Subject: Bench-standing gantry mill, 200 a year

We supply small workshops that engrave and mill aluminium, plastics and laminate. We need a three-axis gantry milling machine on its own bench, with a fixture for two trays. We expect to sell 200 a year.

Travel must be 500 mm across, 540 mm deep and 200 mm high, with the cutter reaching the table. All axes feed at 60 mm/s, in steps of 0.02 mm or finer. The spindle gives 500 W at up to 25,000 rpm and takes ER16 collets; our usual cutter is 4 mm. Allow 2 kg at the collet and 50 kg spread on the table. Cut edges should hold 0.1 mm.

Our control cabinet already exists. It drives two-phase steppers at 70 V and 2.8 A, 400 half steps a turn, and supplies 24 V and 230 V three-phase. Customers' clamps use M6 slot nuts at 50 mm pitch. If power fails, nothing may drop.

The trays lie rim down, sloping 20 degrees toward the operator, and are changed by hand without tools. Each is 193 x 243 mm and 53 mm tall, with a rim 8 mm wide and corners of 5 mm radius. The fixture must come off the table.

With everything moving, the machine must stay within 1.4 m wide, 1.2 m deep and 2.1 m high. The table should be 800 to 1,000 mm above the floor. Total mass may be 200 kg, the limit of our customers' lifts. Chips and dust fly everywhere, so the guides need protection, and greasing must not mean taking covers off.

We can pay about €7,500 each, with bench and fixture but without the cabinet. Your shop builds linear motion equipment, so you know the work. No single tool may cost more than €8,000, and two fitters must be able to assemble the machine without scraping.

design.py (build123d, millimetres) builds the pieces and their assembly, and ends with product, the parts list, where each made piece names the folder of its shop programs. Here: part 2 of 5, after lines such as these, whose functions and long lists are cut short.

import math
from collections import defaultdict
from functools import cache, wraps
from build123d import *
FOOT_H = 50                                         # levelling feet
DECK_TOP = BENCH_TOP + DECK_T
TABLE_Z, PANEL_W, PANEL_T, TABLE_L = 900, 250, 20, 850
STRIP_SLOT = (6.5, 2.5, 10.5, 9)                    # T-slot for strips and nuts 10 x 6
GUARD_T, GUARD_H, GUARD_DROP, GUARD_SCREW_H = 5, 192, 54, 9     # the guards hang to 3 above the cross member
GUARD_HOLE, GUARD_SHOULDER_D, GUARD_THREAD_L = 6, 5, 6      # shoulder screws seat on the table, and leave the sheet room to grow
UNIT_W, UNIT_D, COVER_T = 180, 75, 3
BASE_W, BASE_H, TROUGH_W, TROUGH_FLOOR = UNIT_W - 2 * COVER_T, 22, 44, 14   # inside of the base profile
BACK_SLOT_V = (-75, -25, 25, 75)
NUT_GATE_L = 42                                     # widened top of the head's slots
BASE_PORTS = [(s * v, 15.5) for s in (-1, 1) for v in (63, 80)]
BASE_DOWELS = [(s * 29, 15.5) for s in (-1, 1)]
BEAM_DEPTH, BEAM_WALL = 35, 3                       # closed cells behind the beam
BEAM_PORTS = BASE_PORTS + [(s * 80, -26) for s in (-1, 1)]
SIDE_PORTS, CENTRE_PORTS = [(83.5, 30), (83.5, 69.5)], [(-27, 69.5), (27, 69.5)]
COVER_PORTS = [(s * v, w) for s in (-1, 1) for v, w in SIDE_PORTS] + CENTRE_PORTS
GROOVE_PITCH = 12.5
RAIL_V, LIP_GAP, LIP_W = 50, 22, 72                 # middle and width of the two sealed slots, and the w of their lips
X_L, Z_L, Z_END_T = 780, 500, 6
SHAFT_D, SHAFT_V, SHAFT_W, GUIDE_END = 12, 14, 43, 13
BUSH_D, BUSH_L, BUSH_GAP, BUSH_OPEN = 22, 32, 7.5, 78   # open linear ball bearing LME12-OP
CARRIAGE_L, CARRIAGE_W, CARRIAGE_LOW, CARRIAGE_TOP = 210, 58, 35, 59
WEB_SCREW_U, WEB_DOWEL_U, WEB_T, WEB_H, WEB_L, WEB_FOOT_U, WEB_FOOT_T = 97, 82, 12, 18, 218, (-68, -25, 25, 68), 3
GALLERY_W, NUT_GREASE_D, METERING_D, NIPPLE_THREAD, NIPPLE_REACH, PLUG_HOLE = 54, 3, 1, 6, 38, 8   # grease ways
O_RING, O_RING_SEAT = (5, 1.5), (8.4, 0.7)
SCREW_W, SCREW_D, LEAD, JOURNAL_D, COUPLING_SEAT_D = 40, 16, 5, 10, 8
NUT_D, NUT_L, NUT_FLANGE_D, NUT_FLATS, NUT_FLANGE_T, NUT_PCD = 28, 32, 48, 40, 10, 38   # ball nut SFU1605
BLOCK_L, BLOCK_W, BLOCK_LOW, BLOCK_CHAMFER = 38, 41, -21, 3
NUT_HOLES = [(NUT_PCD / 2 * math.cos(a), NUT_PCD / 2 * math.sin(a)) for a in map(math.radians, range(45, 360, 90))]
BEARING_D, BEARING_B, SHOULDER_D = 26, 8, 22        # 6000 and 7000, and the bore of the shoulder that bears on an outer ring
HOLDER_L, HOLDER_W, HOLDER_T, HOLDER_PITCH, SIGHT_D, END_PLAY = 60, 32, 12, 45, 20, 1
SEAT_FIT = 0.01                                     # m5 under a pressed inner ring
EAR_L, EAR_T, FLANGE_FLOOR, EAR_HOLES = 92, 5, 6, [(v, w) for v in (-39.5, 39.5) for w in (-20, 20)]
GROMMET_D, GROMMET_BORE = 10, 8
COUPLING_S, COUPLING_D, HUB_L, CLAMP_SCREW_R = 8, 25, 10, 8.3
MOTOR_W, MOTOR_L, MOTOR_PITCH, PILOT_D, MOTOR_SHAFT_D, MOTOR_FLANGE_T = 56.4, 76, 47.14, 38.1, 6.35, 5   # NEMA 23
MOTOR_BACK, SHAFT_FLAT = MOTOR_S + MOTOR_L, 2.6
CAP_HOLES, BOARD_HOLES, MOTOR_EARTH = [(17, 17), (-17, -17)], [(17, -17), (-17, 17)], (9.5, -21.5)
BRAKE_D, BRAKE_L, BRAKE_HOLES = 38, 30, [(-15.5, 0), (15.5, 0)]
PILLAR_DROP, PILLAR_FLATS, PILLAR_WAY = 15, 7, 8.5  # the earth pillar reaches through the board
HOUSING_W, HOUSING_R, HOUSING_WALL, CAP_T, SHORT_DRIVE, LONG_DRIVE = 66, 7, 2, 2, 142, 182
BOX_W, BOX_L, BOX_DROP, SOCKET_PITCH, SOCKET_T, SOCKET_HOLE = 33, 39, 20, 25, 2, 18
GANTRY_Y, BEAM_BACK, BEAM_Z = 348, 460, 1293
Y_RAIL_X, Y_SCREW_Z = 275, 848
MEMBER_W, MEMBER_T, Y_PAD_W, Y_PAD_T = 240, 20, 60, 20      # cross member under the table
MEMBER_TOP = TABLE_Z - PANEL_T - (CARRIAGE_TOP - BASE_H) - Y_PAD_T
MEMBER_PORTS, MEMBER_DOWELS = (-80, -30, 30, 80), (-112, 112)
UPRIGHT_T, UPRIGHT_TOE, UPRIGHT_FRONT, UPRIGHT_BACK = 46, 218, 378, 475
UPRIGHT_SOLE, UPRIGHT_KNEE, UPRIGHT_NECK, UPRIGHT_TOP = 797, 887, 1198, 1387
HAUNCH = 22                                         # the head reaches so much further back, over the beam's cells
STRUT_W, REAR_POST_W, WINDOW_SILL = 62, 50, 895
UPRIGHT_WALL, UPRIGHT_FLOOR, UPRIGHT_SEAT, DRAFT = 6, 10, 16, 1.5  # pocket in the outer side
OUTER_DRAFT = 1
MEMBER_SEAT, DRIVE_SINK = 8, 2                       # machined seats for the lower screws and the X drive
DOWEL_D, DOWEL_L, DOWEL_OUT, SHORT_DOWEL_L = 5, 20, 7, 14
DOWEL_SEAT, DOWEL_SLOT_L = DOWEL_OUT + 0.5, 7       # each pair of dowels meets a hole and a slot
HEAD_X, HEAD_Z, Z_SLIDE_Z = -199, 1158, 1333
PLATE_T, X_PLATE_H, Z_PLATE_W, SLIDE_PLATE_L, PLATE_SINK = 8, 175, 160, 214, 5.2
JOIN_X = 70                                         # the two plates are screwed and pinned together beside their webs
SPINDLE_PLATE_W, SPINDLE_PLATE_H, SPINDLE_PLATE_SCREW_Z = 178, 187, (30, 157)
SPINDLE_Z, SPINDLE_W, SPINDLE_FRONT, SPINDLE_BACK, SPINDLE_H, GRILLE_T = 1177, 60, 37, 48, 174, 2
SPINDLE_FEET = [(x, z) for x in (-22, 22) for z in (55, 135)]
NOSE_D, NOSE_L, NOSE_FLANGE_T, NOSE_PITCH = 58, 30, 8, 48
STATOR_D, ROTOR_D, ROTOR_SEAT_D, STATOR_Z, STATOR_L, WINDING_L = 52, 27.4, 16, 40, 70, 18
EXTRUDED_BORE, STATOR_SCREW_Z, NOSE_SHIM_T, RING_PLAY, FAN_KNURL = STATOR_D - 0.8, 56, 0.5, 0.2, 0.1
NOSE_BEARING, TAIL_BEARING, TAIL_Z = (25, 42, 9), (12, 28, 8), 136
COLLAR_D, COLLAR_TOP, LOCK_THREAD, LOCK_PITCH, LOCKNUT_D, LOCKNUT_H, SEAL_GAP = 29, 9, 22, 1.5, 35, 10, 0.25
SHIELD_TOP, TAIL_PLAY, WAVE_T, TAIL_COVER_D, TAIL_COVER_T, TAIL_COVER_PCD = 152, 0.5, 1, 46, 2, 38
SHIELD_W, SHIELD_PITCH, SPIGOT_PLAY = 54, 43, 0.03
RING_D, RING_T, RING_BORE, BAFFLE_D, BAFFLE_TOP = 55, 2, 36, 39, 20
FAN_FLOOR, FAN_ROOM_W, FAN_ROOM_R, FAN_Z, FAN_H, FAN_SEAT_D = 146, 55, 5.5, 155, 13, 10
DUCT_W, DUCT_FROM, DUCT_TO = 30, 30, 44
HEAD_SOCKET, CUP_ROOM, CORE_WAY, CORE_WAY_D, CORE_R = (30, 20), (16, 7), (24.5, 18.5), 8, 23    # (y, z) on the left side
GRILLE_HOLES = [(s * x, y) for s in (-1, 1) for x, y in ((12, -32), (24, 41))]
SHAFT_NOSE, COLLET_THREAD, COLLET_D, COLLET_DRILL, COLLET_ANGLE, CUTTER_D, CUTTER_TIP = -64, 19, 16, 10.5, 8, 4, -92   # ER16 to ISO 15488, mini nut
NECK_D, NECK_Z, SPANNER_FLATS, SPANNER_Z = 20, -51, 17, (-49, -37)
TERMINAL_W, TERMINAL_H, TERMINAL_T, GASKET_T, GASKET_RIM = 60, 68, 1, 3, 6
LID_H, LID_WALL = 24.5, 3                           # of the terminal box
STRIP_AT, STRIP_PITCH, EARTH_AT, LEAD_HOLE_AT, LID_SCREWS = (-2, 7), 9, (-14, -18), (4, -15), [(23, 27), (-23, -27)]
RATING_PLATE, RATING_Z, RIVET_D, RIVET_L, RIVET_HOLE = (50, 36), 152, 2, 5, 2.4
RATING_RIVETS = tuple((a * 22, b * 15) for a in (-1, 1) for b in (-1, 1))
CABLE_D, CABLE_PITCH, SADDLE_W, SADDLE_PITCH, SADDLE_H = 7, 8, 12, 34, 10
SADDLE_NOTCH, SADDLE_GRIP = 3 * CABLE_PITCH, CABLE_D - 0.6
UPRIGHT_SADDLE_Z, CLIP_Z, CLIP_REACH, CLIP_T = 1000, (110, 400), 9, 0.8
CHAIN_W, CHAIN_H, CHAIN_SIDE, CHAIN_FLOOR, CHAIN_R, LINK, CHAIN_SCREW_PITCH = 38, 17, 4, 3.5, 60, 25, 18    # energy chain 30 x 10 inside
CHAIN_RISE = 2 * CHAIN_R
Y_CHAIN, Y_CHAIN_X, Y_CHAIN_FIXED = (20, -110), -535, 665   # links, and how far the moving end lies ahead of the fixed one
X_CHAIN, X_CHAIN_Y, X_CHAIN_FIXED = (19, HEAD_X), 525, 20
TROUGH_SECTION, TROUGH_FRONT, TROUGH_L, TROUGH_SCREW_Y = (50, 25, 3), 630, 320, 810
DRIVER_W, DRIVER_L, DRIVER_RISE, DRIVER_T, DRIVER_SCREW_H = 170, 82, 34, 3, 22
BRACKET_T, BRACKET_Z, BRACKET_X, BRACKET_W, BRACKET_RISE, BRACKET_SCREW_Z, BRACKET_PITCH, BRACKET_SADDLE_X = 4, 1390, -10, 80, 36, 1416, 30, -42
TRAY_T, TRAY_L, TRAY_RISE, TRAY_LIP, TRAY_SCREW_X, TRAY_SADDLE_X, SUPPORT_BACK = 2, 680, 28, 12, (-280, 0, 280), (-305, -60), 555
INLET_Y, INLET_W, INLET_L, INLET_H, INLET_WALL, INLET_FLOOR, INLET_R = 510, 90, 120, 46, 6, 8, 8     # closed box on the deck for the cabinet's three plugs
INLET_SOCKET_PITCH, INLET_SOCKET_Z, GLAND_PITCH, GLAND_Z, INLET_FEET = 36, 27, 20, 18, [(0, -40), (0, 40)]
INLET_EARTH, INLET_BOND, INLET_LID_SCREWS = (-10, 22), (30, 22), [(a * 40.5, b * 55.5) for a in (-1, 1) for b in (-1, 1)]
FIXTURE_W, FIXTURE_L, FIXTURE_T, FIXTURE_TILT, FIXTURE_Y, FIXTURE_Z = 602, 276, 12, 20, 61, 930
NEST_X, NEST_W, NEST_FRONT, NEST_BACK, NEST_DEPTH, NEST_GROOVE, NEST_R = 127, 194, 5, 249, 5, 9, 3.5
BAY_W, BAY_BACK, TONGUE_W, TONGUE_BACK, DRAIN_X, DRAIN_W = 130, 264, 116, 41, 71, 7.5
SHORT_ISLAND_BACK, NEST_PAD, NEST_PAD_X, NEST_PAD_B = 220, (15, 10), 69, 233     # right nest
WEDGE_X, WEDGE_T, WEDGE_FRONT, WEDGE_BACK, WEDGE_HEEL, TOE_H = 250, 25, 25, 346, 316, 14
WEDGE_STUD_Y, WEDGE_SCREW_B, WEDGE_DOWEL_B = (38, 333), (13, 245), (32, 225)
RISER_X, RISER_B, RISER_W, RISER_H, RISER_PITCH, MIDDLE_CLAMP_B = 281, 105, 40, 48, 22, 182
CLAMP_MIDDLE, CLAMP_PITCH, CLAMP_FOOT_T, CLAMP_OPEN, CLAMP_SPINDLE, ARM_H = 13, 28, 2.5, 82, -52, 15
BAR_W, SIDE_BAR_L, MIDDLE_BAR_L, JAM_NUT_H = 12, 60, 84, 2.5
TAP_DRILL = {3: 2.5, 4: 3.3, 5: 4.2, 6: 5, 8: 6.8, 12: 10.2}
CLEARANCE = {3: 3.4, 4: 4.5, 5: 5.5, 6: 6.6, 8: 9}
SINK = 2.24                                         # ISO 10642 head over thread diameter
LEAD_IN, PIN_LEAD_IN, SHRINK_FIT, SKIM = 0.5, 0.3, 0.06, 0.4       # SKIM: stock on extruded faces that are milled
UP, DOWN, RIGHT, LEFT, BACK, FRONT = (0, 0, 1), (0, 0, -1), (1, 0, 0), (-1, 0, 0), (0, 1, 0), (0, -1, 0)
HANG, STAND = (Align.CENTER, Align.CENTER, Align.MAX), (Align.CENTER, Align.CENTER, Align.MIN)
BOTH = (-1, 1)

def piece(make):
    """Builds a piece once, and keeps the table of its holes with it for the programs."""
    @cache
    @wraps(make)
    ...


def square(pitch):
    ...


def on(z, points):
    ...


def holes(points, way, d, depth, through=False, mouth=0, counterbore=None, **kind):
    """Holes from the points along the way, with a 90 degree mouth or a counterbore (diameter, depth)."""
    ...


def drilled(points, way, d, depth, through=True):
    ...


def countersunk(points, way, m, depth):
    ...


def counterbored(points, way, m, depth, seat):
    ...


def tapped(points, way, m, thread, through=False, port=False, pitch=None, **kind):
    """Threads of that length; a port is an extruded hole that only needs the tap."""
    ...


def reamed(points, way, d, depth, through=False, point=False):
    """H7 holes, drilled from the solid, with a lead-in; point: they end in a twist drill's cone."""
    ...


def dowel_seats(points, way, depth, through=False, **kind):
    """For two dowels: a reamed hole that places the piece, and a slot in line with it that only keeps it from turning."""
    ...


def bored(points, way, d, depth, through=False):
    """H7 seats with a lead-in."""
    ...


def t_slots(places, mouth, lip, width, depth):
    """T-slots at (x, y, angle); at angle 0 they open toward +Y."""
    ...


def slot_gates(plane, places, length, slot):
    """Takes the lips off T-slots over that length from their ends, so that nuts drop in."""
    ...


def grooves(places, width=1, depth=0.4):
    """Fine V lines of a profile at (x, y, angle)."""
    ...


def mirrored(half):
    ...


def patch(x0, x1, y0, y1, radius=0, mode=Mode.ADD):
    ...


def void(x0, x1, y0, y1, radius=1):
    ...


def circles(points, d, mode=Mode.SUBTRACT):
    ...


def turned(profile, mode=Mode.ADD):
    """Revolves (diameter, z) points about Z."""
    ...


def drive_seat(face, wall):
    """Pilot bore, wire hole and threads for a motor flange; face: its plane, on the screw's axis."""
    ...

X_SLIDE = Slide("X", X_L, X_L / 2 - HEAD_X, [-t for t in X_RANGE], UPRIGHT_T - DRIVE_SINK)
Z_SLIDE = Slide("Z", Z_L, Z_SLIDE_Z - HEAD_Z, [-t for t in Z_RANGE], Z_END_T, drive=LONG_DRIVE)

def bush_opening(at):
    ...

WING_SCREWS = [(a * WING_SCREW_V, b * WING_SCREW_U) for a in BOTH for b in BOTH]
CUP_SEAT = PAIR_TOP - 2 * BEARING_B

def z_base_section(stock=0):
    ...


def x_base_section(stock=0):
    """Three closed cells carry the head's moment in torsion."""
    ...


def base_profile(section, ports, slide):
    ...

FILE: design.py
@piece
def make_x_base():
    with BuildPart() as base:
        base_profile(x_base_section(), BEAM_PORTS, X_SLIDE)
        reamed(on(0, BASE_DOWELS), UP, DOWEL_D, DOWEL_L - DOWEL_OUT + 1, point=True)
        reamed(on(X_L, BASE_DOWELS), DOWN, DOWEL_D, DOWEL_L - DOWEL_OUT + 1, point=True)
    return base.part


@piece
def make_z_base():
    with BuildPart() as base:
        base_profile(z_base_section(), BASE_PORTS, Z_SLIDE)
        slot_gates(Plane.XZ, [(v, Z_L) for v in BACK_SLOT_V], NUT_GATE_L, STRIP_SLOT)
        reamed(on(Z_L, BASE_DOWELS), DOWN, DOWEL_D, SHORT_DOWEL_L - Z_END_T + 1, point=True)
    return base.part


def lip_holder(v, s):
    """The T-groove for a lip in a cover's edge at v; s: the way in which the lip points."""
    patch(v, v - s * 6, LIP_W - 3, UNIT_D)
    t_slots([(v, LIP_W, -90 * s)], 1.6, 1.5, 3.4, 4.2)


def side_cover_section():
    edge, inner = UNIT_W / 2, BASE_W / 2
    with BuildSketch() as section:
        Polygon((inner, 0), (edge, 0), (edge, UNIT_D), (RAIL_V + LIP_GAP / 2 + 5, UNIT_D), (RAIL_V + LIP_GAP / 2 + 5, UNIT_D - 2.5), (inner, UNIT_D - 2.5), align=None)
        fillet(section.vertices().group_by(Axis.X)[-1], 2.5)
        for v, w in SIDE_PORTS:
            patch(v - 3.7, inner + 1.5, w - 3.7, w + 3.7, 1.4)
        circles(SIDE_PORTS, TAP_DRILL[4])
        lip_holder(RAIL_V + LIP_GAP / 2, -1)
        grooves([(edge, k * GROOVE_PITCH, -90) for k in range(1, 6)] + [(6 * GROOVE_PITCH, UNIT_D, 0)])
    return section.sketch


def centre_cover_section():
    edge = RAIL_V - LIP_GAP / 2
    with BuildSketch() as section:
        patch(-edge, edge, UNIT_D - 2.5, UNIT_D)
        for s, (v, w) in zip(BOTH, CENTRE_PORTS):
            patch(v - 3.7, v + 3.7, w - 3.7, UNIT_D - 1, 1.4)
            lip_holder(s * edge, s)
        circles(CENTRE_PORTS, TAP_DRILL[4])
        grooves([(k * GROOVE_PITCH, UNIT_D, 0) for k in range(-2, 3)])
    return section.sketch


def cover(section, ports, length):
    extrude(section, length)
    tapped(on(0, ports), UP, 4, 12, port=True)
    tapped(on(length, ports), DOWN, 4, 12, port=True)


@piece
def make_side_cover(length, greased=True, clips=()):
    v, w = SIDE_PORTS[0]
    with BuildPart() as side:
        cover(side_cover_section(), SIDE_PORTS, length)
        if greased:                                 # the grease gun meets the carriage's nipple through it
            drilled([(UNIT_W / 2, GALLERY_W, length / 2)], LEFT, PLUG_HOLE, COVER_T)
        if clips:                                   # for the spindle cable's clips
            tapped([(UNIT_W / 2, w, length - z) for z in clips], LEFT, 3, UNIT_W / 2 - v - 1, through=True)
    return side.part


@piece
def make_centre_cover(length):
    with BuildPart() as centre:
        cover(centre_cover_section(), CENTRE_PORTS, length)
    return centre.part


def z_end_plate(outer, way):
    with BuildSketch() as outline:
        patch(-UNIT_W / 2 - 1, UNIT_W / 2 + 1, -0.5, UNIT_D + 1.5, 2)
    extrude(outline.sketch, Z_END_T)
    countersunk(on(outer, BASE_PORTS), way, 6, Z_END_T)
    countersunk(on(outer, COVER_PORTS), way, 4, Z_END_T)


@piece
def make_z_top_plate():
    with BuildPart() as plate:
        z_end_plate(Z_END_T, DOWN)
        drive_seat(Plane((0, SCREW_W, Z_END_T), RIGHT, UP), Z_END_T)
        dowel_seats(on(Z_END_T, BASE_DOWELS), DOWN, Z_END_T, through=True)
    return plate.part


@piece
def make_z_bottom_plate():
    with BuildPart() as plate:
        z_end_plate(0, UP)
        drilled([(0, SCREW_W, 0)], UP, SIGHT_D, Z_END_T)
        drilled([(s * HOLDER_PITCH / 2, SCREW_W, 0) for s in BOTH], UP, CLEARANCE[6], Z_END_T)
    return plate.part


WEB_SCREWS = [(a * WEB_SCREW_U, b * RAIL_V) for a in BOTH for b in BOTH]
Z_WEB_SCREWS = WEB_SCREWS + [(0, s * RAIL_V) for s in BOTH]
WEB_DOWELS = [(s * WEB_DOWEL_U, RAIL_V) for s in BOTH]      # one carriage is pinned, and the other finds its place beside it
JOIN_SCREWS, JOIN_DOWELS = [(a * JOIN_X, b * RAIL_V) for a in BOTH for b in BOTH], [(s * JOIN_X, 0) for s in BOTH]
BRACKET_SCREWS = [(BRACKET_SCREW_Z - Z_SLIDE_Z, s * BRACKET_PITCH / 2) for s in BOTH]


def slide_plate(width, screws):
    with BuildSketch() as outline:
        RectangleRounded(SLIDE_PLATE_L, width, 1.5)
    extrude(outline.sketch, PLATE_T)
    counterbored(on(PLATE_T, screws), DOWN, 5, PLATE_T, PLATE_SINK)


@piece
def make_x_plate():
    with BuildPart() as plate:
        slide_plate(X_PLATE_H, WEB_SCREWS)
        countersunk(on(0, JOIN_SCREWS), UP, 6, PLATE_T)
        reamed(on(0, JOIN_DOWELS), UP, DOWEL_D, PLATE_T, through=True)
        dowel_seats(on(0, WEB_DOWELS), UP, PLATE_T, through=True)
    return plate.part


@piece
def make_z_plate():
    crossed = lambda points: [(z + BEAM_Z - Z_SLIDE_Z, x) for x, z in points]
    with BuildPart() as plate:
        slide_plate(Z_PLATE_W, Z_WEB_SCREWS)
        tapped(on(PLATE_T, crossed(JOIN_SCREWS)), DOWN, 6, PLATE_T, through=True)
        tapped(on(PLATE_T, BRACKET_SCREWS), DOWN, 5, PLATE_T, through=True)
        dowel_seats(on(PLATE_T, crossed(JOIN_DOWELS)), DOWN, PLATE_T, through=True)
        dowel_seats(on(PLATE_T, WEB_DOWELS), DOWN, PLATE_T, through=True)
        dowel_seats(on(0, WEB_DOWELS), UP, PIN_LEAD_IN, drilled=True)       # their lead-ins on the web's side
    return plate.part


# ================================================================ gantry
def member_section():
    with BuildSketch() as section:
        RectangleRounded(MEMBER_W, MEMBER_T, 1)
        void(-4.5, 4.5, -6.5, 6.5)
        for s in BOTH:
            for a, b in ((13.5, 24.5), (35.5, 53), (57, 74.5), (85.5, 92), (102, 107)):
                void(s * a, s * b, -6.5, 6.5)
        circles([(y, 0) for y in MEMBER_PORTS], TAP_DRILL[6])
    return section.sketch


@piece
def make_cross_member():
    top = MEMBER_T / 2
    with BuildPart() as member:
        extrude(member_section(), X_L / 2, both=True)
        for s in BOTH:
            tapped([(y, 0, s * X_L / 2) for y in MEMBER_PORTS], (0, 0, -s), 6, 20, port=True)
            reamed([(y, 0, s * X_L / 2) for y in MEMBER_DOWELS], (0, 0, -s), DOWEL_D, DOWEL_L - DOWEL_OUT + 1, point=True)
        drilled([(a * WEB_SCREW_U, top, b * Y_RAIL_X) for a in BOTH for b in BOTH], FRONT, CLEARANCE[5], MEMBER_T)
        tapped([(u, top, v) for v, u in WING_SCREWS], FRONT, 5, 12)
    return member.part


LEAN = (UPRIGHT_FRONT - UPRIGHT_TOE) / (UPRIGHT_NECK - UPRIGHT_KNEE)


def upright_outline(haunch=HAUNCH):
    """The A-frame seen from the right: X runs to the back, Y is the height above the floor."""
    post, sill = UPRIGHT_BACK - REAR_POST_W, UPRIGHT_TOE + STRUT_W + LEAN * (WINDOW_SILL - UPRIGHT_KNEE)
    with BuildSketch() as window:
        Polygon((sill, WINDOW_SILL), (post, WINDOW_SILL), (post, WINDOW_SILL + (post - sill) / LEAN), align=None)
        fillet(window.vertices(), 10)
    step = [(UPRIGHT_BACK, UPRIGHT_NECK - haunch), (UPRIGHT_BACK + haunch, UPRIGHT_NECK)] if haunch else []
    with BuildSketch() as outline:
        Polygon((UPRIGHT_TOE, UPRIGHT_SOLE), (UPRIGHT_BACK, UPRIGHT_SOLE), *step, (UPRIGHT_BACK + haunch, UPRIGHT_TOP), (UPRIGHT_FRONT, UPRIGHT_TOP), (UPRIGHT_FRONT, UPRIGHT_NECK), (UPRIGHT_TOE, UPRIGHT_KNEE), align=None)
        fillet(outline.vertices(), 12)
    return outline.sketch, window.sketch


def upright_pocket():
    """One channel round the window, below the solid head."""
    outline, window = upright_outline(haunch=0)
    with BuildSketch() as pocket:
        add(outline)
        offset(amount=-UPRIGHT_WALL)
        patch(UPRIGHT_TOE, UPRIGHT_BACK, UPRIGHT_NECK - 20, UPRIGHT_TOP, mode=Mode.SUBTRACT)
        fillet(pocket.vertices().group_by(Axis.Y)[-1], 6)
    with BuildSketch() as rim:
        add(window)
        offset(amount=UPRIGHT_WALL)
    return pocket.sketch, rim.sketch


@cache
def upright_casting(stock=0):
    """The right-hand casting: flat inside at Z = 0, with so much stock under it."""
    outline, window = upright_outline()
    pocket, rim = upright_pocket()
    depth, grown = UPRIGHT_T - UPRIGHT_FLOOR, stock * math.tan(math.radians(OUTER_DRAFT))
    with BuildPart() as channel:
        extrude(Pos(Z=UPRIGHT_FLOOR) * offset(pocket, -depth * math.tan(math.radians(DRAFT)), mode=Mode.PRIVATE), depth + 1, taper=-DRAFT)
        extrude(Pos(Z=UPRIGHT_FLOOR) * offset(rim, 2, mode=Mode.PRIVATE), depth + 1, taper=DRAFT, mode=Mode.SUBTRACT)
        fillet(channel.faces().sort_by(Axis.Z)[0].edges(), 3)
    with BuildPart() as casting:
        extrude(Pos(Z=-stock) * offset(outline, grown, mode=Mode.PRIVATE) if stock else outline, UPRIGHT_T + stock, taper=OUTER_DRAFT)
        fillet(casting.faces().sort_by(Axis.Z)[-1].edges(), 2)
        extrude(Pos(Z=-stock) * window, UPRIGHT_T + stock, taper=-OUTER_DRAFT, mode=Mode.SUBTRACT)
        add(channel.part, mode=Mode.SUBTRACT)
    return casting.part


def upright(hand):
    """Holes that both uprights have; hand: 1 right, -1 left, whose thickness runs along -Z. Gives the place of a point (v, w) of the beam."""
    beam = lambda points, z: [(BEAM_BACK - w, BEAM_Z - v, hand * z) for v, w in points]
    member = lambda ys, z: [(GANTRY_Y + y, MEMBER_TOP - MEMBER_T / 2, hand * z) for y in ys]
    inward, seat = (0, 0, -hand), UPRIGHT_T - UPRIGHT_SEAT
    add(upright_casting() if hand > 0 else mirror(upright_casting(), Plane.XY, mode=Mode.PRIVATE))
    counterbored(beam(BEAM_PORTS, UPRIGHT_T), inward, 6, UPRIGHT_T, seat)
    counterbored(beam(COVER_PORTS, UPRIGHT_T), inward, 4, UPRIGHT_T, seat)
    counterbored(member(MEMBER_PORTS, UPRIGHT_FLOOR + 2), inward, 6, UPRIGHT_FLOOR + 2, UPRIGHT_FLOOR + 2 - MEMBER_SEAT)
    dowel_seats(beam(BASE_DOWELS, 0), (0, 0, hand), DOWEL_SEAT)
    dowel_seats(member(MEMBER_DOWELS, 0), (0, 0, hand), DOWEL_SEAT)
    return beam


def drive_recess():
    with BuildSketch(Plane.XY.offset(-UPRIGHT_T)) as recess:
        with Locations((BEAM_BACK - SCREW_W, BEAM_Z)):
            RectangleRounded(HOUSING_W + 3, EAR_L + 3, 8)
    return recess.sketch


Y_CHAIN_Z = DECK_TOP + TROUGH_SECTION[2]
DRIVER_Z = Y_CHAIN_Z + CHAIN_RISE - DRIVER_T


def upright_back(z):
    """The seat for a saddle or bracket on the left upright's drafted back, at that height."""
    return Plane(Pos(UPRIGHT_BACK, z) * Rot(Y=OUTER_DRAFT) * Pos(Z=-UPRIGHT_T / 2) * Plane((0, 0, 0), UP, RIGHT).location)


@piece
def make_left_upright():
    with BuildPart() as left:
        beam = upright(-1)
        extrude(drive_recess(), DRIVE_SINK, mode=Mode.SUBTRACT)
        drive_seat(Plane(beam([(0, SCREW_W)], X_SLIDE.wall)[0], FRONT, DOWN), X_SLIDE.wall)
        for seat in map(upright_back, (UPRIGHT_SADDLE_Z, DRIVER_Z + DRIVER_SCREW_H)):
            tapped([seat.from_local_coords((s * SADDLE_PITCH / 2, 0)) for s in BOTH], -seat.z_dir, 5, 8.5)
    return left.part


@piece
def make_right_upright():
    with BuildPart() as right:
        beam = upright(1)
        drilled(beam([(0, SCREW_W)], 0), UP, SIGHT_D, 6, through=False)
        counterbored(beam([(s * HOLDER_PITCH / 2, SCREW_W) for s in BOTH], UPRIGHT_T), DOWN, 6, UPRIGHT_T, UPRIGHT_T - UPRIGHT_SEAT)
    return right.part


# ================================================================ cable supports
def angle_sheet(width, leg, rise, leg_holes, rise_holes, t, lip=0):
    """A sheet angle along X, bent at a radius of its thickness: its leg lies on Z = 0 and runs along +Y, its flange stands on Y = 0, and a lip on its far edge."""
    far = [(leg, lip), (leg - t, lip), (leg - t, t)] if lip else [(leg, t)]
    with BuildSketch(Plane.YZ) as section:
        Polygon((0, 0), (leg, 0), *far, (t, t), (t, rise), (0, rise), align=None)
        for outer, inner in ((0, t), (leg, leg - t)) if lip else ((0, t),):
            fillet(section.vertices().sort_by_distance((outer, 0, 0))[0], 2 * t)
            fillet(section.vertices().sort_by_distance((inner, t, 0))[0], t)
    extrude(section.sketch, width / 2, both=True)
    drilled([(x, y, 0) for x, y in leg_holes], UP, CLEARANCE[5], t)
    drilled([(x, 0, z) for x, z in rise_holes], BACK, CLEARANCE[5], t)


def chain_screws(ahead=0):
    """The two screws of a chain's end, along and across the chain."""
    return [(ahead - LINK / 2, s * CHAIN_SCREW_PITCH / 2) for s in BOTH]


def chain_bight(links, ahead):
    """How far the middle of the bend lies from the fixed end."""
    return (links * LINK - math.pi * CHAIN_R + ahead) / 2


def behind_beam(saddles, chain, x, y):
    """Holes for saddles and a chain's end, in a sheet whose origin is at (x, y)."""
    places = [(at, s * SADDLE_PITCH / 2) for at in saddles for s in BOTH] + chain_screws(chain)
    return [(a - x, X_CHAIN_Y + b - y) for a, b in places]


BRACKET_Y, TRAY_Y = BEAM_BACK - CARRIAGE_TOP - WEB_H - PLATE_T, BEAM_BACK + BEAM_DEPTH
X_CHAIN_Z, TRAY_SLOT_V = BRACKET_Z - CHAIN_RISE - CHAIN_H, BACK_SLOT_V[2]
TRAY_Z = X_CHAIN_Z - TRAY_T
BRACKET = (BRACKET_W, SUPPORT_BACK - BRACKET_Y, BRACKET_RISE, behind_beam([BRACKET_SADDLE_X], X_CHAIN_FIXED, BRACKET_X, BRACKET_Y),
           [(s * BRACKET_PITCH / 2 - BRACKET_X, BRACKET_SCREW_Z - BRACKET_Z) for s in BOTH], BRACKET_T)
TRAY = (TRAY_L, SUPPORT_BACK - TRAY_Y, TRAY_RISE, behind_beam(TRAY_SADDLE_X, X_CHAIN_FIXED, 0, TRAY_Y), [(x, BEAM_Z - TRAY_SLOT_V - TRAY_Z) for x in TRAY_SCREW_X], TRAY_T, TRAY_LIP)
DRIVER_SEAT = Plane(Pos(-X_L / 2, UPRIGHT_BACK, DRIVER_Z) * Rot(Z=OUTER_DRAFT) * Pos(X=-DRIVER_W / 2))
DRIVER_HOLES = [DRIVER_SEAT.to_local_coords(Vector(Y_CHAIN_X + z, Y_CHAIN_FIXED + x)) for x, z in chain_screws(Y_CHAIN[1])]
DRIVER = (DRIVER_W, DRIVER_L, DRIVER_RISE, [(round(p.X, 1), round(p.Y, 1)) for p in DRIVER_HOLES], [((DRIVER_W - UPRIGHT_T + s * SADDLE_PITCH) / 2, DRIVER_SCREW_H) for s in BOTH], DRIVER_T)


@piece
def make_cable_bracket():
    with BuildPart() as bracket:
        angle_sheet(*BRACKET)
    return bracket.part


@piece
def make_cable_tray():
    with BuildPart() as tray:
        angle_sheet(*TRAY)
    return tray.part


@piece
def make_chain_driver():
    with BuildPart() as driver:
        angle_sheet(*DRIVER)
    return driver.part


@piece
def make_chain_trough():
    width, high, wall = TROUGH_SECTION
    with BuildPart() as trough:
        with BuildSketch():
            patch(-width / 2, width / 2, 0, high)
            void(wall - width / 2, width / 2 - wall, wall, high, 0)
        extrude(amount=TROUGH_L)
        drilled([(z, wall, Y_CHAIN_FIXED + x - TROUGH_FRONT) for x, z in chain_screws()], FRONT, CLEARANCE[5], wall)
        countersunk([(0, wall, TROUGH_SCREW_Y - TROUGH_FRONT)], FRONT, 4, wall)
    return trough.part


@piece
def make_cable_saddle():
    """Screwed down on its legs, it squeezes three cables by a tenth."""
    with BuildPart() as saddle:
        Box(SADDLE_PITCH + SADDLE_W, SADDLE_W, SADDLE_H, align=STAND)
        Box(SADDLE_NOTCH, SADDLE_W, SADDLE_GRIP, align=STAND, mode=Mode.SUBTRACT)
        drilled([(s * SADDLE_PITCH / 2, 0, 0) for s in BOTH], UP, CLEARANCE[5], SADDLE_H)
    return saddle.part


INLET_SOCKETS = [(-INLET_W / 2, -k * INLET_SOCKET_PITCH, INLET_SOCKET_Z) for k in (-1, 0, 1)]      # spindle, Z and X
INLET_GLANDS = [(k * GLAND_PITCH, INLET_L / 2, GLAND_Z) for k in (-1, 0, 1)]
INLET_SOCKET_SCREWS = [(x, y + a, z + b) for x, y, z in INLET_SOCKETS for a, b in square(SOCKET_PITCH)]


def inlet_outline(wall=0):
    with BuildSketch() as outline:
        RectangleRounded(INLET_W - 2 * wall, INLET_L - 2 * wall, INLET_R if wall else 3)
    return outline.sketch


@piece
def make_inlet_box():
    with BuildPart() as box:
        extrude(inlet_outline(), INLET_H)
        extrude(Pos(Z=INLET_FLOOR) * inlet_outline(INLET_WALL), INLET_H, mode=Mode.SUBTRACT)
        drilled(on(0, INLET_FEET), UP, CLEARANCE[5], INLET_FLOOR)
        tapped(on(0, [INLET_EARTH]), UP, 4, INLET_FLOOR, through=True)
        tapped(on(INLET_H, INLET_LID_SCREWS), DOWN, 3, 8)
        drilled(INLET_SOCKETS, RIGHT, SOCKET_HOLE, INLET_WALL + 0.5)
        tapped(INLET_SOCKET_SCREWS, RIGHT, 3, INLET_WALL + 1.5, through=True)
        tapped(INLET_GLANDS, FRONT, 12, INLET_WALL, through=True, pitch=1.5)
        tapped([(INLET_W / 2, *INLET_BOND)], LEFT, 4, INLET_WALL, through=True)
    return box.part


@piece
def make_inlet_lid():
    with BuildPart() as lid:
        with BuildSketch():
            add(inlet_outline())
            circles(INLET_LID_SCREWS, CLEARANCE[3])
        extrude(amount=CAP_T)
    return lid.part


# ================================================================ spindle: Z is its axis, 0 the housing's lower face
SPINDLE_PLATE_SCREWS = [(v, z) for v in (BACK_SLOT_V[0], BACK_SLOT_V[-1]) for z in SPINDLE_PLATE_SCREW_Z]
TERMINAL_FACE = Plane((0, -SPINDLE_FRONT, TERMINAL_H / 2), RIGHT, FRONT)
SOCKET_FACE = Plane((-SPINDLE_W / 2, *HEAD_SOCKET), BACK, LEFT)
RATING_FACE = Plane((0, -SPINDLE_FRONT, RATING_Z), RIGHT, FRONT)
STRIP_SCREWS = [(STRIP_AT[0], STRIP_AT[1] + s * STRIP_PITCH / 2) for s in BOTH]
NOSE_SEAT = -RING_T - 2 * NOSE_BEARING[2]

@piece
def make_spindle_plate():
    with BuildPart() as plate:
        with BuildSketch():
            patch(-SPINDLE_PLATE_W / 2, SPINDLE_PLATE_W / 2, 0, SPINDLE_PLATE_H, 1.5)
        extrude(amount=PLATE_T)
        drilled(on(0, SPINDLE_PLATE_SCREWS), UP, CLEARANCE[5], PLATE_T)
        countersunk([(x, z + SPINDLE_Z - HEAD_Z, 0) for x, z in SPINDLE_FEET], UP, 6, PLATE_T)
    return plate.part


def spindle_outline():
    with BuildSketch() as outline:
        patch(-SPINDLE_W / 2, SPINDLE_W / 2, -SPINDLE_FRONT, SPINDLE_BACK, 2.5)
    return outline.sketch


def spindle_section():
    with BuildSketch() as section:
        add(spindle_outline())
        Circle(EXTRUDED_BORE / 2, mode=Mode.SUBTRACT)
        void(-DUCT_W / 2, DUCT_W / 2, DUCT_FROM, DUCT_TO, 5.5)     # cooling duct
    return section.sketch


def fan_room():
    with BuildSketch() as room:
        RectangleRounded(FAN_ROOM_W, FAN_ROOM_W, FAN_ROOM_R)
        patch(-DUCT_W / 2, DUCT_W / 2, 0, DUCT_TO, FAN_ROOM_R)
    return room.sketch


@piece
def make_spindle_housing():
    front = lambda points: [TERMINAL_FACE.from_local_coords(p) for p in points]
    with BuildPart() as housing:
        extrude(spindle_section(), SPINDLE_H)
        extrude(Pos(Z=FAN_FLOOR) * fan_room(), SPINDLE_H - FAN_FLOOR, mode=Mode.SUBTRACT)
        bored([(0, 0, 0)], UP, STATOR_D, FAN_FLOOR, through=True)
        tapped(on(0, square(NOSE_PITCH)), UP, 4, 10)
        tapped(on(SPINDLE_H, GRILLE_HOLES), DOWN, 3, 8)
        tapped([(x, SPINDLE_BACK, z) for x, z in SPINDLE_FEET], FRONT, 6, 14)
        tapped(on(FAN_FLOOR, square(SHIELD_PITCH)), DOWN, 4, 8, spot=False)
        holes([(-SPINDLE_W / 2, *CORE_WAY)], RIGHT, CORE_WAY_D, 24, flat=True)      # from the socket to the ring behind the baffle
        holes([SOCKET_FACE.origin], RIGHT, *CUP_ROOM, flat=True)
        tapped([SOCKET_FACE.from_local_coords(p) for p in square(SOCKET_PITCH)], RIGHT, 3, 7)
        holes([RATING_FACE.from_local_coords(p) for p in RATING_RIVETS], BACK, RIVET_D, RIVET_L + 1, point=True)
        tapped(front(LID_SCREWS + [EARTH_AT]), BACK, 4, 7.5)
        tapped(front(STRIP_SCREWS), BACK, 3, 7)
        drilled(front([LEAD_HOLE_AT]), BACK, GROMMET_D, 13)
        tapped([(0, -SPINDLE_FRONT, STATOR_SCREW_Z)], BACK, 4, SPINDLE_FRONT - STATOR_D / 2 + 0.5, through=True)    # holds the stator when the housing is warm
    return housing.part


def nose_flange():
    with BuildSketch() as flange:
        RectangleRounded(SPINDLE_W, SPINDLE_W, 6)
    return flange.sketch


NOSE_EDGE, NOSE_SINK = 3, 4.5


@piece
def make_nose_cap():
    with BuildPart() as nose:
        Cylinder(NOSE_D / 2, NOSE_L, align=HANG)
        fillet(nose.edges().filter_by(GeomType.CIRCLE).sort_by(Axis.Z)[0], NOSE_EDGE)
        extrude(nose_flange(), -NOSE_FLANGE_T)
        holes([(0, 0, 0)], DOWN, RING_D, RING_T + RING_PLAY, bore=True)
        bored([(0, 0, -RING_T - RING_PLAY)], DOWN, NOSE_BEARING[1], 2 * NOSE_BEARING[2] + NOSE_SHIM_T - RING_PLAY)
        drilled([(0, 0, NOSE_SEAT - NOSE_SHIM_T)], DOWN, LOCKNUT_D + 2 * SEAL_GAP, NOSE_L + NOSE_SEAT - NOSE_SHIM_T)     # gap seal round the locknut
        counterbored(on(-NOSE_FLANGE_T, square(NOSE_PITCH)), UP, 4, NOSE_FLANGE_T, NOSE_SINK)
    return nose.part


SPIGOT_D = STATOR_D - SPIGOT_PLAY
RING_OUTSIDE = [(BAFFLE_D - 2 * LEAD_IN, BAFFLE_TOP), (BAFFLE_D, BAFFLE_TOP - LEAD_IN), (BAFFLE_D, 4), (SPIGOT_D - 2 * LEAD_IN, 4), (SPIGOT_D, 4 - LEAD_IN), (SPIGOT_D, 0), (RING_D - SPIGOT_PLAY, 0), (RING_D - SPIGOT_PLAY, -RING_T)]
SHIELD_Z, SHIELD_SEAT = TAIL_Z - TAIL_PLAY, TAIL_Z + TAIL_BEARING[2] + WAVE_T
TAIL_COVER_HOLES = [tuple(Vector(TAIL_COVER_PCD / 2, 0).rotate(Axis.Z, a))[:2] for a in (0, 120, 240)]
SHIELD_SPIGOT = [(SPIGOT_D - 2 * LEAD_IN, SHIELD_Z), (SPIGOT_D, SHIELD_Z + LEAD_IN), (SPIGOT_D, FAN_FLOOR)]
SHIELD_INSIDE = [(SHOULDER_D, SHIELD_TOP), (SHOULDER_D, SHIELD_SEAT), (TAIL_BEARING[1], SHIELD_SEAT), (TAIL_BEARING[1], SHIELD_Z + LEAD_IN), (TAIL_BEARING[1] + 2 * LEAD_IN, SHIELD_Z)]


@piece
def make_bearing_ring():
    """Clamps the nose bearings' outer rings and centres the nose cap; its tube is the baffle that keeps the cores off the shaft."""
    with BuildPart() as ring:
        turned(RING_OUTSIDE + [(RING_BORE, -RING_T), (RING_BORE, BAFFLE_TOP)])
    return ring.part


def shield_flange():
    with BuildSketch() as flange:
        RectangleRounded(SHIELD_W, SHIELD_W, FAN_ROOM_R)
    return flange.sketch


@piece
def make_tail_shield():
    """Its spigot slips into the stator's bore and four screws hold it, so that the bearing's seat stays round."""
    with BuildPart() as shield:
        extrude(Pos(Z=FAN_FLOOR) * shield_flange(), SHIELD_TOP - FAN_FLOOR)
        turned([(0, SHIELD_Z), *SHIELD_SPIGOT, (0, FAN_FLOOR)])
        turned([(0, SHIELD_TOP), *SHIELD_INSIDE, (0, SHIELD_Z)], Mode.SUBTRACT)
        drilled(on(SHIELD_TOP, square(SHIELD_PITCH)), DOWN, CLEARANCE[4], SHIELD_TOP - FAN_FLOOR)
        tapped(on(SHIELD_Z, TAIL_COVER_HOLES), UP, 3, 8)
    return shield.part


@piece
def make_bearing_cover():
    """Keeps the sprung tail bearing in its shield."""
    with BuildPart() as ring:
        with BuildSketch():
            Circle(TAIL_COVER_D / 2)
            circles([(0, 0)], 24)
            circles(TAIL_COVER_HOLES, CLEARANCE[3])
        extrude(amount=TAIL_COVER_T)
    return ring.part


COLLET_SLOPE = 2 * math.tan(math.radians(COLLET_ANGLE))
COLLET_TAPER = [(COLLET_D, SHAFT_NOSE), (COLLET_DRILL, SHAFT_NOSE + (COLLET_D - COLLET_DRILL) / COLLET_SLOPE)]
COLLET_DEPTH, SEAT_END, SHAFT_TOP = 24, NOSE_SEAT + 0.5, FAN_Z + FAN_H
SHAFT_NOSE_SIDE = [(COLLET_THREAD - 1.4, SHAFT_NOSE), (COLLET_THREAD, SHAFT_NOSE + 0.7), (COLLET_THREAD, NECK_Z), (NECK_D, NECK_Z), (NECK_D, -NOSE_L), (LOCK_THREAD, 1 - NOSE_L), (LOCK_THREAD, SEAT_END),
                   (NOSE_BEARING[0] - 2 * LEAD_IN, SEAT_END), (NOSE_BEARING[0], SEAT_END + LEAD_IN), (NOSE_BEARING[0], -RING_T), (COLLAR_D, -RING_T), (COLLAR_D, COLLAR_TOP)]
SHAFT_RELIEFS = [(17, NECK_Z, 3), (19.6, SEAT_END, 3.2), (24.5, -RING_T, 1.1)]      # root, shoulder, width: behind both threads and the bearing seat
SHAFT_TAIL_SIDE = [(FAN_SEAT_D - 1, SHAFT_TOP), (FAN_SEAT_D + FAN_KNURL, SHAFT_TOP - LEAD_IN), (FAN_SEAT_D + FAN_KNURL, TAIL_Z + 10), (TAIL_BEARING[0] - 1, TAIL_Z + 10), (TAIL_BEARING[0] + SEAT_FIT, TAIL_Z + 10 - LEAD_IN), (TAIL_BEARING[0] + SEAT_FIT, TAIL_Z),
                   (ROTOR_SEAT_D - 1, TAIL_Z), (ROTOR_SEAT_D + 0.03, TAIL_Z - LEAD_IN), (ROTOR_SEAT_D + 0.03, COLLAR_TOP)]


@piece
def make_spindle_shaft():
    """Its collar lies on the cage's side, so that the nose bearings and their locknut go on and come off over the nose."""
    with BuildPart() as shaft:                      # ER16 taper and M19 x 1 nose; M22 x 1.5 for the locknut; a straight knurl under the fan
        cavity = [(0, SHAFT_NOSE + COLLET_DEPTH), (COLLET_DRILL, SHAFT_NOSE + COLLET_DEPTH), *COLLET_TAPER[::-1]]
        turned(cavity + SHAFT_NOSE_SIDE + SHAFT_TAIL_SIDE[::-1] + [(0, SHAFT_TOP)])
        for root, z, wide in SHAFT_RELIEFS:
            turned([(root, z), (COLLAR_D, z), (COLLAR_D, z - wide), (root, z - wide)], Mode.SUBTRACT)
        with Locations(*[(0, s * (SPANNER_FLATS / 2 + 2), SPANNER_Z[0]) for s in BOTH]):
            Box(20, 4, SPANNER_Z[1] - SPANNER_Z[0], align=STAND, mode=Mode.SUBTRACT)
    return shaft.part


@piece
def make_grille():
    with BuildPart() as grille:
        with BuildSketch():
            add(spindle_outline())
            with GridLocations(0, 7, 1, 6):         # air slots
                SlotOverall(34, 4, mode=Mode.SUBTRACT)
            circles(GRILLE_HOLES, CLEARANCE[3])
        extrude(amount=GRILLE_T)
    return grille.part


@piece
def make_terminal_plate():
    with BuildPart() as plate:
        with BuildSketch():
            RectangleRounded(TERMINAL_W - 1, TERMINAL_H - 1, 3)
            circles(LID_SCREWS + [EARTH_AT], CLEARANCE[4])
            circles(STRIP_SCREWS, CLEARANCE[3])
            circles([LEAD_HOLE_AT], GROMMET_D)
        extrude(amount=TERMINAL_T)
    return plate.part


@piece
def make_terminal_gasket():
    with BuildPart() as gasket:
        with BuildSketch():
            RectangleRounded(TERMINAL_W, TERMINAL_H, 3)
            RectangleRounded(TERMINAL_W - 2 * GASKET_RIM, TERMINAL_H - 2 * GASKET_RIM, 2, mode=Mode.SUBTRACT)
            circles(LID_SCREWS, 11, Mode.ADD)
            circles(LID_SCREWS, CLEARANCE[4])
        extrude(amount=GASKET_T)
    return gasket.part


@piece
def make_terminal_lid():
    """A box over the live terminals, open toward the gasket at Z = 0."""
    with BuildPart() as lid:
        with BuildSketch():
            RectangleRounded(TERMINAL_W, TERMINAL_H, 3)
        extrude(amount=LID_H)
        with BuildSketch() as room:
            patch(LID_WALL - TERMINAL_W / 2, TERMINAL_W / 2 - LID_WALL, LID_WALL - TERMINAL_H / 2, TERMINAL_H / 2 - LID_WALL)
            for s in BOTH:                          # two corners stay solid for the screws
                patch(s * 18, s * TERMINAL_W / 2, s * 22, s * TERMINAL_H / 2, mode=Mode.SUBTRACT)
            fillet(room.vertices(), 3)
        extrude(amount=LID_H - LID_WALL, mode=Mode.SUBTRACT)
        drilled(on(LID_H, LID_SCREWS), DOWN, CLEARANCE[4], LID_H)
    return lid.part


# ================================================================ fixture: X across, Y up the slope, Z = 0 its top
FIXTURE = Pos(0, FIXTURE_Y, FIXTURE_Z) * Rot(X=FIXTURE_TILT)
RISER_SCREWS = [(s * RISER_X, RISER_B + k * RISER_PITCH / 2) for s in BOTH for k in BOTH]
CLAMP_SCREWS = [(0, s * CLAMP_PITCH / 2) for s in BOTH]


def nest(hand):
    """The groove in which a tray's rim sits, with finger bays and two drains to the front; the right one (hand 1) has a shorter island and two pads."""
    back = SHORT_ISLAND_BACK if hand > 0 else NEST_BACK - NEST_GROOVE
    with BuildSketch() as groove:
        patch(-NEST_W / 2, NEST_W / 2, NEST_FRONT, NEST_BACK, NEST_R)
        patch(-BAY_W / 2, BAY_W / 2, TONGUE_BACK, BAY_BACK, NEST_R)
        for s in BOTH:
            patch(s * DRAIN_X - DRAIN_W / 2, s * DRAIN_X + DRAIN_W / 2, -10, TONGUE_BACK)
        with BuildSketch(mode=Mode.SUBTRACT) as island:
            side = NEST_W / 2 - NEST_GROOVE
            Polygon(*mirrored([(TONGUE_W / 2, NEST_FRONT + NEST_GROOVE), (TONGUE_W / 2, TONGUE_BACK), (side, TONGUE_BACK), (side, back)]), align=None)
            fillet(island.vertices(), NEST_R)
        if hand > 0:                                # the clamp stands before the outer pad
            with Locations(*[(s * NEST_PAD_X, NEST_PAD_B) for s in BOTH]):
                RectangleRounded(*NEST_PAD, 1, mode=Mode.SUBTRACT)
    return groove.sketch


@piece
def make_fixture_plate():
    with BuildPart() as plate:
        with BuildSketch():
            patch(-FIXTURE_W / 2, FIXTURE_W / 2, 0, FIXTURE_L)
        extrude(amount=-FIXTURE_T)
        for s in BOTH:
            extrude(Pos(X=s * NEST_X) * nest(s), -NEST_DEPTH, mode=Mode.SUBTRACT)
        counterbored([(s * WEDGE_X, b, 0) for s in BOTH for b in WEDGE_SCREW_B], DOWN, 6, FIXTURE_T, 7)
        reamed([(s * WEDGE_X, b, -FIXTURE_T) for s in BOTH for b in WEDGE_DOWEL_B], UP, DOWEL_D, FIXTURE_T, through=True)
        tapped([(y, MIDDLE_CLAMP_B, 0) for _, y in CLAMP_SCREWS], DOWN, 5, FIXTURE_T, through=True)
        countersunk(on(-FIXTURE_T, RISER_SCREWS), UP, 6, FIXTURE_T)
    return plate.part


def under_fixture(b):
    """The point of the plate's underside at b, as (y, height above the table)."""
    p = (FIXTURE * Pos(0, b, -FIXTURE_T)).position
    return p.Y, p.Z - TABLE_Z


def wedge_slope():
    """Its foot on the toe, and its crest over the heel."""
    rise, (y, h) = math.tan(math.radians(FIXTURE_TILT)), under_fixture(0)
    return Vector(y + (TOE_H - h) / rise, TOE_H), Vector(WEDGE_HEEL, h + (WEDGE_HEEL - y) * rise)


def wedge_outline(stock=0):
    """With so much stock on sole and slope."""
    foot, crest = wedge_slope()
    slope = [crest + (0, stock), foot + (0, stock), foot] if stock else [crest, foot]
    with BuildSketch() as outline:
        Polygon((WEDGE_FRONT, -stock), (WEDGE_BACK, -stock), (WEDGE_BACK, TOE_H), (WEDGE_HEEL, TOE_H), *slope, (WEDGE_FRONT, TOE_H), align=None)
        fillet(outline.vertices().sort_by_distance((WEDGE_HEEL, TOE_H, 0))[0], 4)
    return outline.sketch


@piece
def make_wedge():
    inward = Vector(math.sin(math.radians(FIXTURE_TILT)), -math.cos(math.radians(FIXTURE_TILT)))
    with BuildPart() as wedge:
        extrude(wedge_outline(), WEDGE_T)
        drilled([(y, TOE_H, WEDGE_T / 2) for y in WEDGE_STUD_Y], FRONT, CLEARANCE[6], TOE_H)
        tapped(on(WEDGE_T / 2, map(under_fixture, WEDGE_SCREW_B)), inward, 6, 13)
        dowel_seats(on(WEDGE_T / 2, map(under_fixture, WEDGE_DOWEL_B)), inward, DOWEL_SEAT)
    return wedge.part


@piece
def make_riser():
    with BuildPart() as riser:
        Box(RISER_W, RISER_W, RISER_H, align=STAND)
        tapped(on(RISER_H, CLAMP_SCREWS), DOWN, 5, 15)
        tapped([(0, s * RISER_PITCH / 2, 0) for s in BOTH], UP, 6, 15)
    return riser.part


@piece
def make_pressure_bar(length):
    with BuildPart() as bar:
        Box(BAR_W, BAR_W, length)
        tapped([(0, BAR_W / 2, z) for z in range(-32, 33, 16) if abs(z) < length / 2 - 5], FRONT, 5, BAR_W, through=True)
    return bar.part


# ================================================================ standard parts
def hex_socket(top, flats, depth):
    with BuildSketch(Plane.XY.offset(top)) as key:
        RegularPolygon(flats / 2, 6, major_radius=False)
    extrude(key.sketch, -depth, mode=Mode.SUBTRACT)


def shank(m, length):
    return [(0, -length), (0.8 * m, -length), (m, 0.1 * m - length)]


@piece
def make_cap_screw(m, length):
    head, key = {3: (5.5, 2.5), 4: (7, 3), 5: (8.5, 4), 6: (10, 5)}[m]
    with BuildPart() as screw:
        turned(shank(m, length) + [(m, 0), (head, 0), (head, 0.9 * m), (0.9 * head, m), (0, m)])
        hex_socket(m, key, 0.55 * m)
    return screw.part


@piece
def make_button_screw(m, length):
    head, key = {3: (5.7, 2), 4: (7.6, 2.5), 5: (9.5, 3), 6: (10.5, 4), 8: (14, 5)}[m]
    high = 0.55 * m
    with BuildPart() as screw:
        turned(shank(m, length) + [(m, 0), (head, 0), (head, 0.15 * high), (0.85 * head, 0.55 * high), (0.5 * head, high), (0, high)])
        hex_socket(high, key, 0.6 * high)
    return screw.part


@piece
def make_sunk_screw(m, length):
    with BuildPart() as screw:
        turned(shank(m, length) + [(m, (m - SINK * m) / 2), (SINK * m, 0), (0, 0)])
        hex_socket(0, {4: 2.5, 5: 3, 6: 4, 8: 5}[m], 0.44 * m)
    return screw.part


@piece
def make_shoulder_screw():
    """Its shoulder seats at Z = 0, and is as long as the guard is thick."""
    head, top = 9, GUARD_T + 2.5
    with BuildPart() as screw:
        turned(shank(4, GUARD_THREAD_L) + [(4, 0), (GUARD_SHOULDER_D, 0), (GUARD_SHOULDER_D, GUARD_T), (head, GUARD_T), (head, top - LEAD_IN), (head - 2 * LEAD_IN, top), (0, top)])
        hex_socket(top, 2.5, 2)
    return screw.part


@piece
def make_set_screw(m, length):
    with BuildPart() as screw:
        turned(shank(m, length) + [(m, 0), (0, 0)])
        hex_socket(0, m / 2, 2)
    return screw.part


@piece
def make_stud(m, length):
    with BuildPart() as stud:
        turned(shank(m, length) + [(m, 0), (0, 0)])
    return stud.part


@piece
def make_nut(m, flats, high):
    with BuildPart() as nut:
        with BuildSketch():
            RegularPolygon(flats / 2, 6, major_radius=False)
        extrude(amount=high)
        turned([(m, 0), (flats, 0), (1.2 * flats, 0.06 * flats), (1.2 * flats, high - 0.06 * flats), (flats, high), (m, high)], Mode.INTERSECT)
    return nut.part


@piece
def make_locknut():
    with BuildPart() as nut:                        # ISO 7040 M8
        add(make_nut(8, 13, 6.8))
        turned([(8, 6.8), (12.2, 6.8), (12.2, 8.3), (10.4, 9.2), (8, 9.2)])
    return nut.part


@piece
def make_bearing_nut(m, pitch, outside, high):
    with BuildPart() as nut:
        Cylinder(outside / 2, high, align=STAND)
        with PolarLocations(outside / 2, 4):
            Box(3, 3, high, align=STAND, mode=Mode.SUBTRACT)
        tapped([(0, 0, 0)], UP, m, high, through=True, pitch=pitch)
    return nut.part


@piece
def make_ring(bore, outside, high):
    """Washers, shims and spacers."""
    with BuildPart() as ring:
        turned([(bore, 0), (outside, 0), (outside, high), (bore, high)])
    return ring.part


@piece
def make_dowel(length):
    with BuildPart() as dowel:
        Cylinder(DOWEL_D / 2, length, align=STAND)
        chamfer(dowel.edges().filter_by(GeomType.CIRCLE), LEAD_IN)
    return dowel.part


@piece
def make_drive_rivet():
    with BuildPart() as rivet:                      # its grooved shank stands proud of its hole
        turned([(0, -RIVET_L), (RIVET_D - 0.4, -RIVET_L), (RIVET_D + 0.08, LEAD_IN - RIVET_L), (RIVET_D + 0.08, 0), (3.5, 0), (3.2, 0.7), (2, 1.2), (0, 1.3)])
    return rivet.part


@piece
def make_o_ring():
    bore, cord = O_RING
    with BuildPart() as ring:
        Torus((bore + cord) / 2, cord / 2)
    return ring.part


def hexagon(flats, high):
    with BuildSketch() as outline:
        RegularPolygon(flats / 2, 6, major_radius=False)
    extrude(outline.sketch, high)


@piece
def make_funnel_nipple():
    with BuildPart() as nipple:                     # DIN 3405, M5
        hexagon(7, 3)
        turned(shank(5, 4.5) + [(5, 0), (0, 0)])
        turned([(0, 1.2), (1.5, 1.2), (5.5, 3), (0, 3)], Mode.SUBTRACT)
    return nipple.part


@piece
def make_angled_nipple():
    """An extension with an elbow, whose funnel looks along +X."""
    with BuildPart() as nipple:
        turned(shank(5, 4.5) + [(5, 0), (7, 0), (7, NIPPLE_REACH), (0, NIPPLE_REACH)])
        with Locations((0, 0, NIPPLE_REACH)):
            Box(9, 9, 9)
            with Locations(Pos(X=4.5) * Rot(Y=90)):
                Cone(0.75, 2.75, 1.8, align=HANG, mode=Mode.SUBTRACT)
    return nipple.part


@piece
def make_earth_pillar(drive):
    high = drive - PILLAR_DROP - MOTOR_BACK
    with BuildPart() as pillar:
        hexagon(PILLAR_FLATS, high)
        turned(shank(4, 6) + [(4, 0), (0, 0)])
        tapped([(0, 0, high)], DOWN, 4, 8)
    return pillar.part


@piece
def make_slot_nut(m, width, high, length):
    """Its upper face, at Z = 0, bears on the slot's lips; it slides along Y."""
    with BuildPart() as nut:
        Box(width, length, high, align=HANG)
        chamfer(nut.edges().filter_by(Axis.Y).group_by(Axis.Z)[0], 0.8)
        tapped([(0, 0, 0)], DOWN, m, high, through=True)
    return nut.part


@piece
def make_flange_nut():
    with BuildPart() as nut:
        with BuildSketch():
            RegularPolygon(4, 6, major_radius=False)
        extrude(amount=5)
        Cylinder(7, 1.2, align=STAND)
        tapped([(0, 0, 0)], UP, 5, 5, through=True)
    return nut.part


@piece
def make_foot():
    with BuildPart() as foot:
        turned([(0, 0), (60, 0), (60, 6), (24, 18), (12, 18), (12, FOOT_H + 28), (10, FOOT_H + 29), (0, FOOT_H + 29)])
    return foot.part


@piece
def make_inner_ring(bore, outside, wide):
    with BuildPart() as ring:
        turned([(bore, 0), (bore + 0.32 * (outside - bore), 0), (bore + 0.32 * (outside - bore), wide), (bore, wide)])
    return ring.part


@piece
def make_outer_ring(bore, outside, wide):
    """With the balls and their seals, which lie back from its faces."""
    inner, land = bore + 0.32 * (outside - bore) + 0.1, outside - 0.3 * (outside - bore)
    with BuildPart() as ring:
        turned([(inner, 0.4), (land, 0.4), (land, 0), (outside, 0), (outside, wide), (land, wide), (land, wide - 0.4), (inner, wide - 0.4)])
    return ring.part


# ================================================================ bought units of the axes
@piece
def make_linear_bearing():
    with BuildPart() as bush:
        with BuildSketch():
            Circle(BUSH_D / 2)
            Circle(SHAFT_D / 2 + 0.02, mode=Mode.SUBTRACT)
            bush_opening([(0, 0)])
        extrude(amount=BUSH_L / 2, both=True)
    return bush.part


def lip_section(tip):
    root = [(0, 0.7), (-1.6, 0.7), (-1.6, 1.55), (-4, 1.55)]
    with BuildSketch() as section:
        Polygon((tip[0], tip[1] + 0.6), *root, *[(x, -y) for x, y in reversed(root)], (tip[0], tip[1] - 0.6), align=None)
    return section.sketch


@piece
def make_lip(slide, way):
    """Its root lies in a cover's T-groove and it points along way. Two lips 12 wide meet in a slot of 22, and bend each other inward."""
    shut, aside = (LIP_GAP / 2, -5), ((LIP_GAP - WEB_T) / 2, -8)
    stations = [(0, shut), (slide.at - WEB_L / 2 - 16, shut), (slide.at - WEB_L / 2 + 4, aside), (slide.at + WEB_L / 2 - 4, aside), (slide.at + WEB_L / 2 + 16, shut), (slide.length, shut)]
    with BuildPart() as lip:
        loft([Pos(Z=u) * Rot(Y=90 - 90 * way) * lip_section(tip) for u, tip in stations], ruled=True)
    return lip.part


@piece
def make_ball_screw(slide):
    face, shoulder = slide.length + slide.wall, END_PLAY + BEARING_B
    with BuildPart() as screw:
        turned([(0, -2), (3, -3), (JOURNAL_D - 1, -3), (JOURNAL_D + SEAT_FIT, -2.5), (JOURNAL_D + SEAT_FIT, shoulder), (14, shoulder), (14, 12), (SCREW_D, 13),
                (SCREW_D, face - 19), (14, face - 18), (14, face + CUP_SEAT), (JOURNAL_D, face + CUP_SEAT), (JOURNAL_D, face + COUPLING_S - 0.5), (COUPLING_SEAT_D, face + COUPLING_S),
                (COUPLING_SEAT_D, face + COUPLING_S + HUB_L - 1), (COUPLING_SEAT_D - 1, face + COUPLING_S + HUB_L - 0.5), (0, face + COUPLING_S + HUB_L - 0.5)])
    return screw.part


@piece
def make_ball_nut():
    with BuildPart() as nut:
        with BuildSketch():
            Circle(NUT_FLANGE_D / 2)
            Rectangle(NUT_FLATS, NUT_FLANGE_D, mode=Mode.INTERSECT)
            circles(NUT_HOLES + [(0, s * NUT_PCD / 2) for s in BOTH], CLEARANCE[5])
        extrude(amount=NUT_FLANGE_T)
        turned([(0, 0), (NUT_D - 0.03, 0), (NUT_D - 0.03, LEAD_IN - NUT_L), (NUT_D - 1, -NUT_L), (0, -NUT_L)])
        Hole(SCREW_D / 2 + 0.04)
        drilled([(0, NUT_D / 2, -BLOCK_L / 2)], FRONT, NUT_GREASE_D, NUT_D / 2)
        for k in range(3):                          # the three ball-return inserts
            with BuildSketch((Rot(Z=120 * k) * Plane.XZ).offset(NUT_D / 2)):
                with Locations((0, -8 - 8 * k)):
                    SlotOverall(12, 6, rotation=30)
            extrude(amount=-1.5, mode=Mode.SUBTRACT)
    return nut.part


def jaws(angles, spread):
    with BuildSketch() as sectors:
        for angle in angles:
            Polygon((0, 0), *[(COUPLING_D * math.cos(a), COUPLING_D * math.sin(a)) for a in (math.radians(angle - spread / 2), math.radians(angle + spread / 2))], align=None)
        Circle(COUPLING_D / 2 - 0.05, mode=Mode.INTERSECT)
        Circle(6.5, mode=Mode.SUBTRACT)
    return sectors.sketch


@piece
def make_coupling_hub(bore, way):
    """A slit clamp hub with two jaws that point along way."""
    with BuildPart() as hub:
        with BuildSketch():
            Circle(COUPLING_D / 2)
            Circle(bore / 2, mode=Mode.SUBTRACT)
            patch(-0.6, 0.6, 0, COUPLING_D, mode=Mode.SUBTRACT)
        extrude(amount=HUB_L / 2, both=True)
        extrude(Pos(Z=way * HUB_L / 2) * jaws((45 * way, 45 * way + 180), 45), way * (HUB_L - 1))
        holes([(COUPLING_D / 2, CLAMP_SCREW_R, 0)], LEFT, 3.2, COUPLING_D / 2, counterbore=(6, COUPLING_D / 2 - 3))
        tapped([(-0.6, CLAMP_SCREW_R, 0)], LEFT, 3, 10, through=True)
    return hub.part


@piece
def make_coupling_spider():
    with BuildPart() as spider:
        with BuildSketch():
            Circle(COUPLING_D / 2 - 0.1)
            Circle(3.6, mode=Mode.SUBTRACT)
            add(jaws(range(45, 360, 90), 45), mode=Mode.SUBTRACT)
        extrude(amount=HUB_L)
    return spider.part


@piece
def make_stepper():
    with BuildPart() as case:
        with BuildSketch():
            RectangleRounded(MOTOR_W, MOTOR_W, 4)
            circles(square(MOTOR_PITCH), 5)
        extrude(amount=MOTOR_FLANGE_T)
        with BuildSketch():
            Rectangle(MOTOR_W, MOTOR_W)
            with Locations(*square(MOTOR_PITCH + 10)):
                RectangleRounded(18.4, 18.4, 4.2, mode=Mode.SUBTRACT)
        extrude(amount=MOTOR_L)
        Cylinder(PILOT_D / 2 - 0.02, 1.6, align=HANG)
        Hole(MOTOR_SHAFT_D / 2 + 0.02)
        turned([(0, 13), (30, 13), (30, MOTOR_L - 13), (0, MOTOR_L - 13)], Mode.SUBTRACT)
        tapped(on(MOTOR_L, BOARD_HOLES + BRAKE_HOLES), DOWN, 3, 10)
        tapped(on(MOTOR_L, CAP_HOLES + [MOTOR_EARTH]), DOWN, 4, 9)
    return case.part
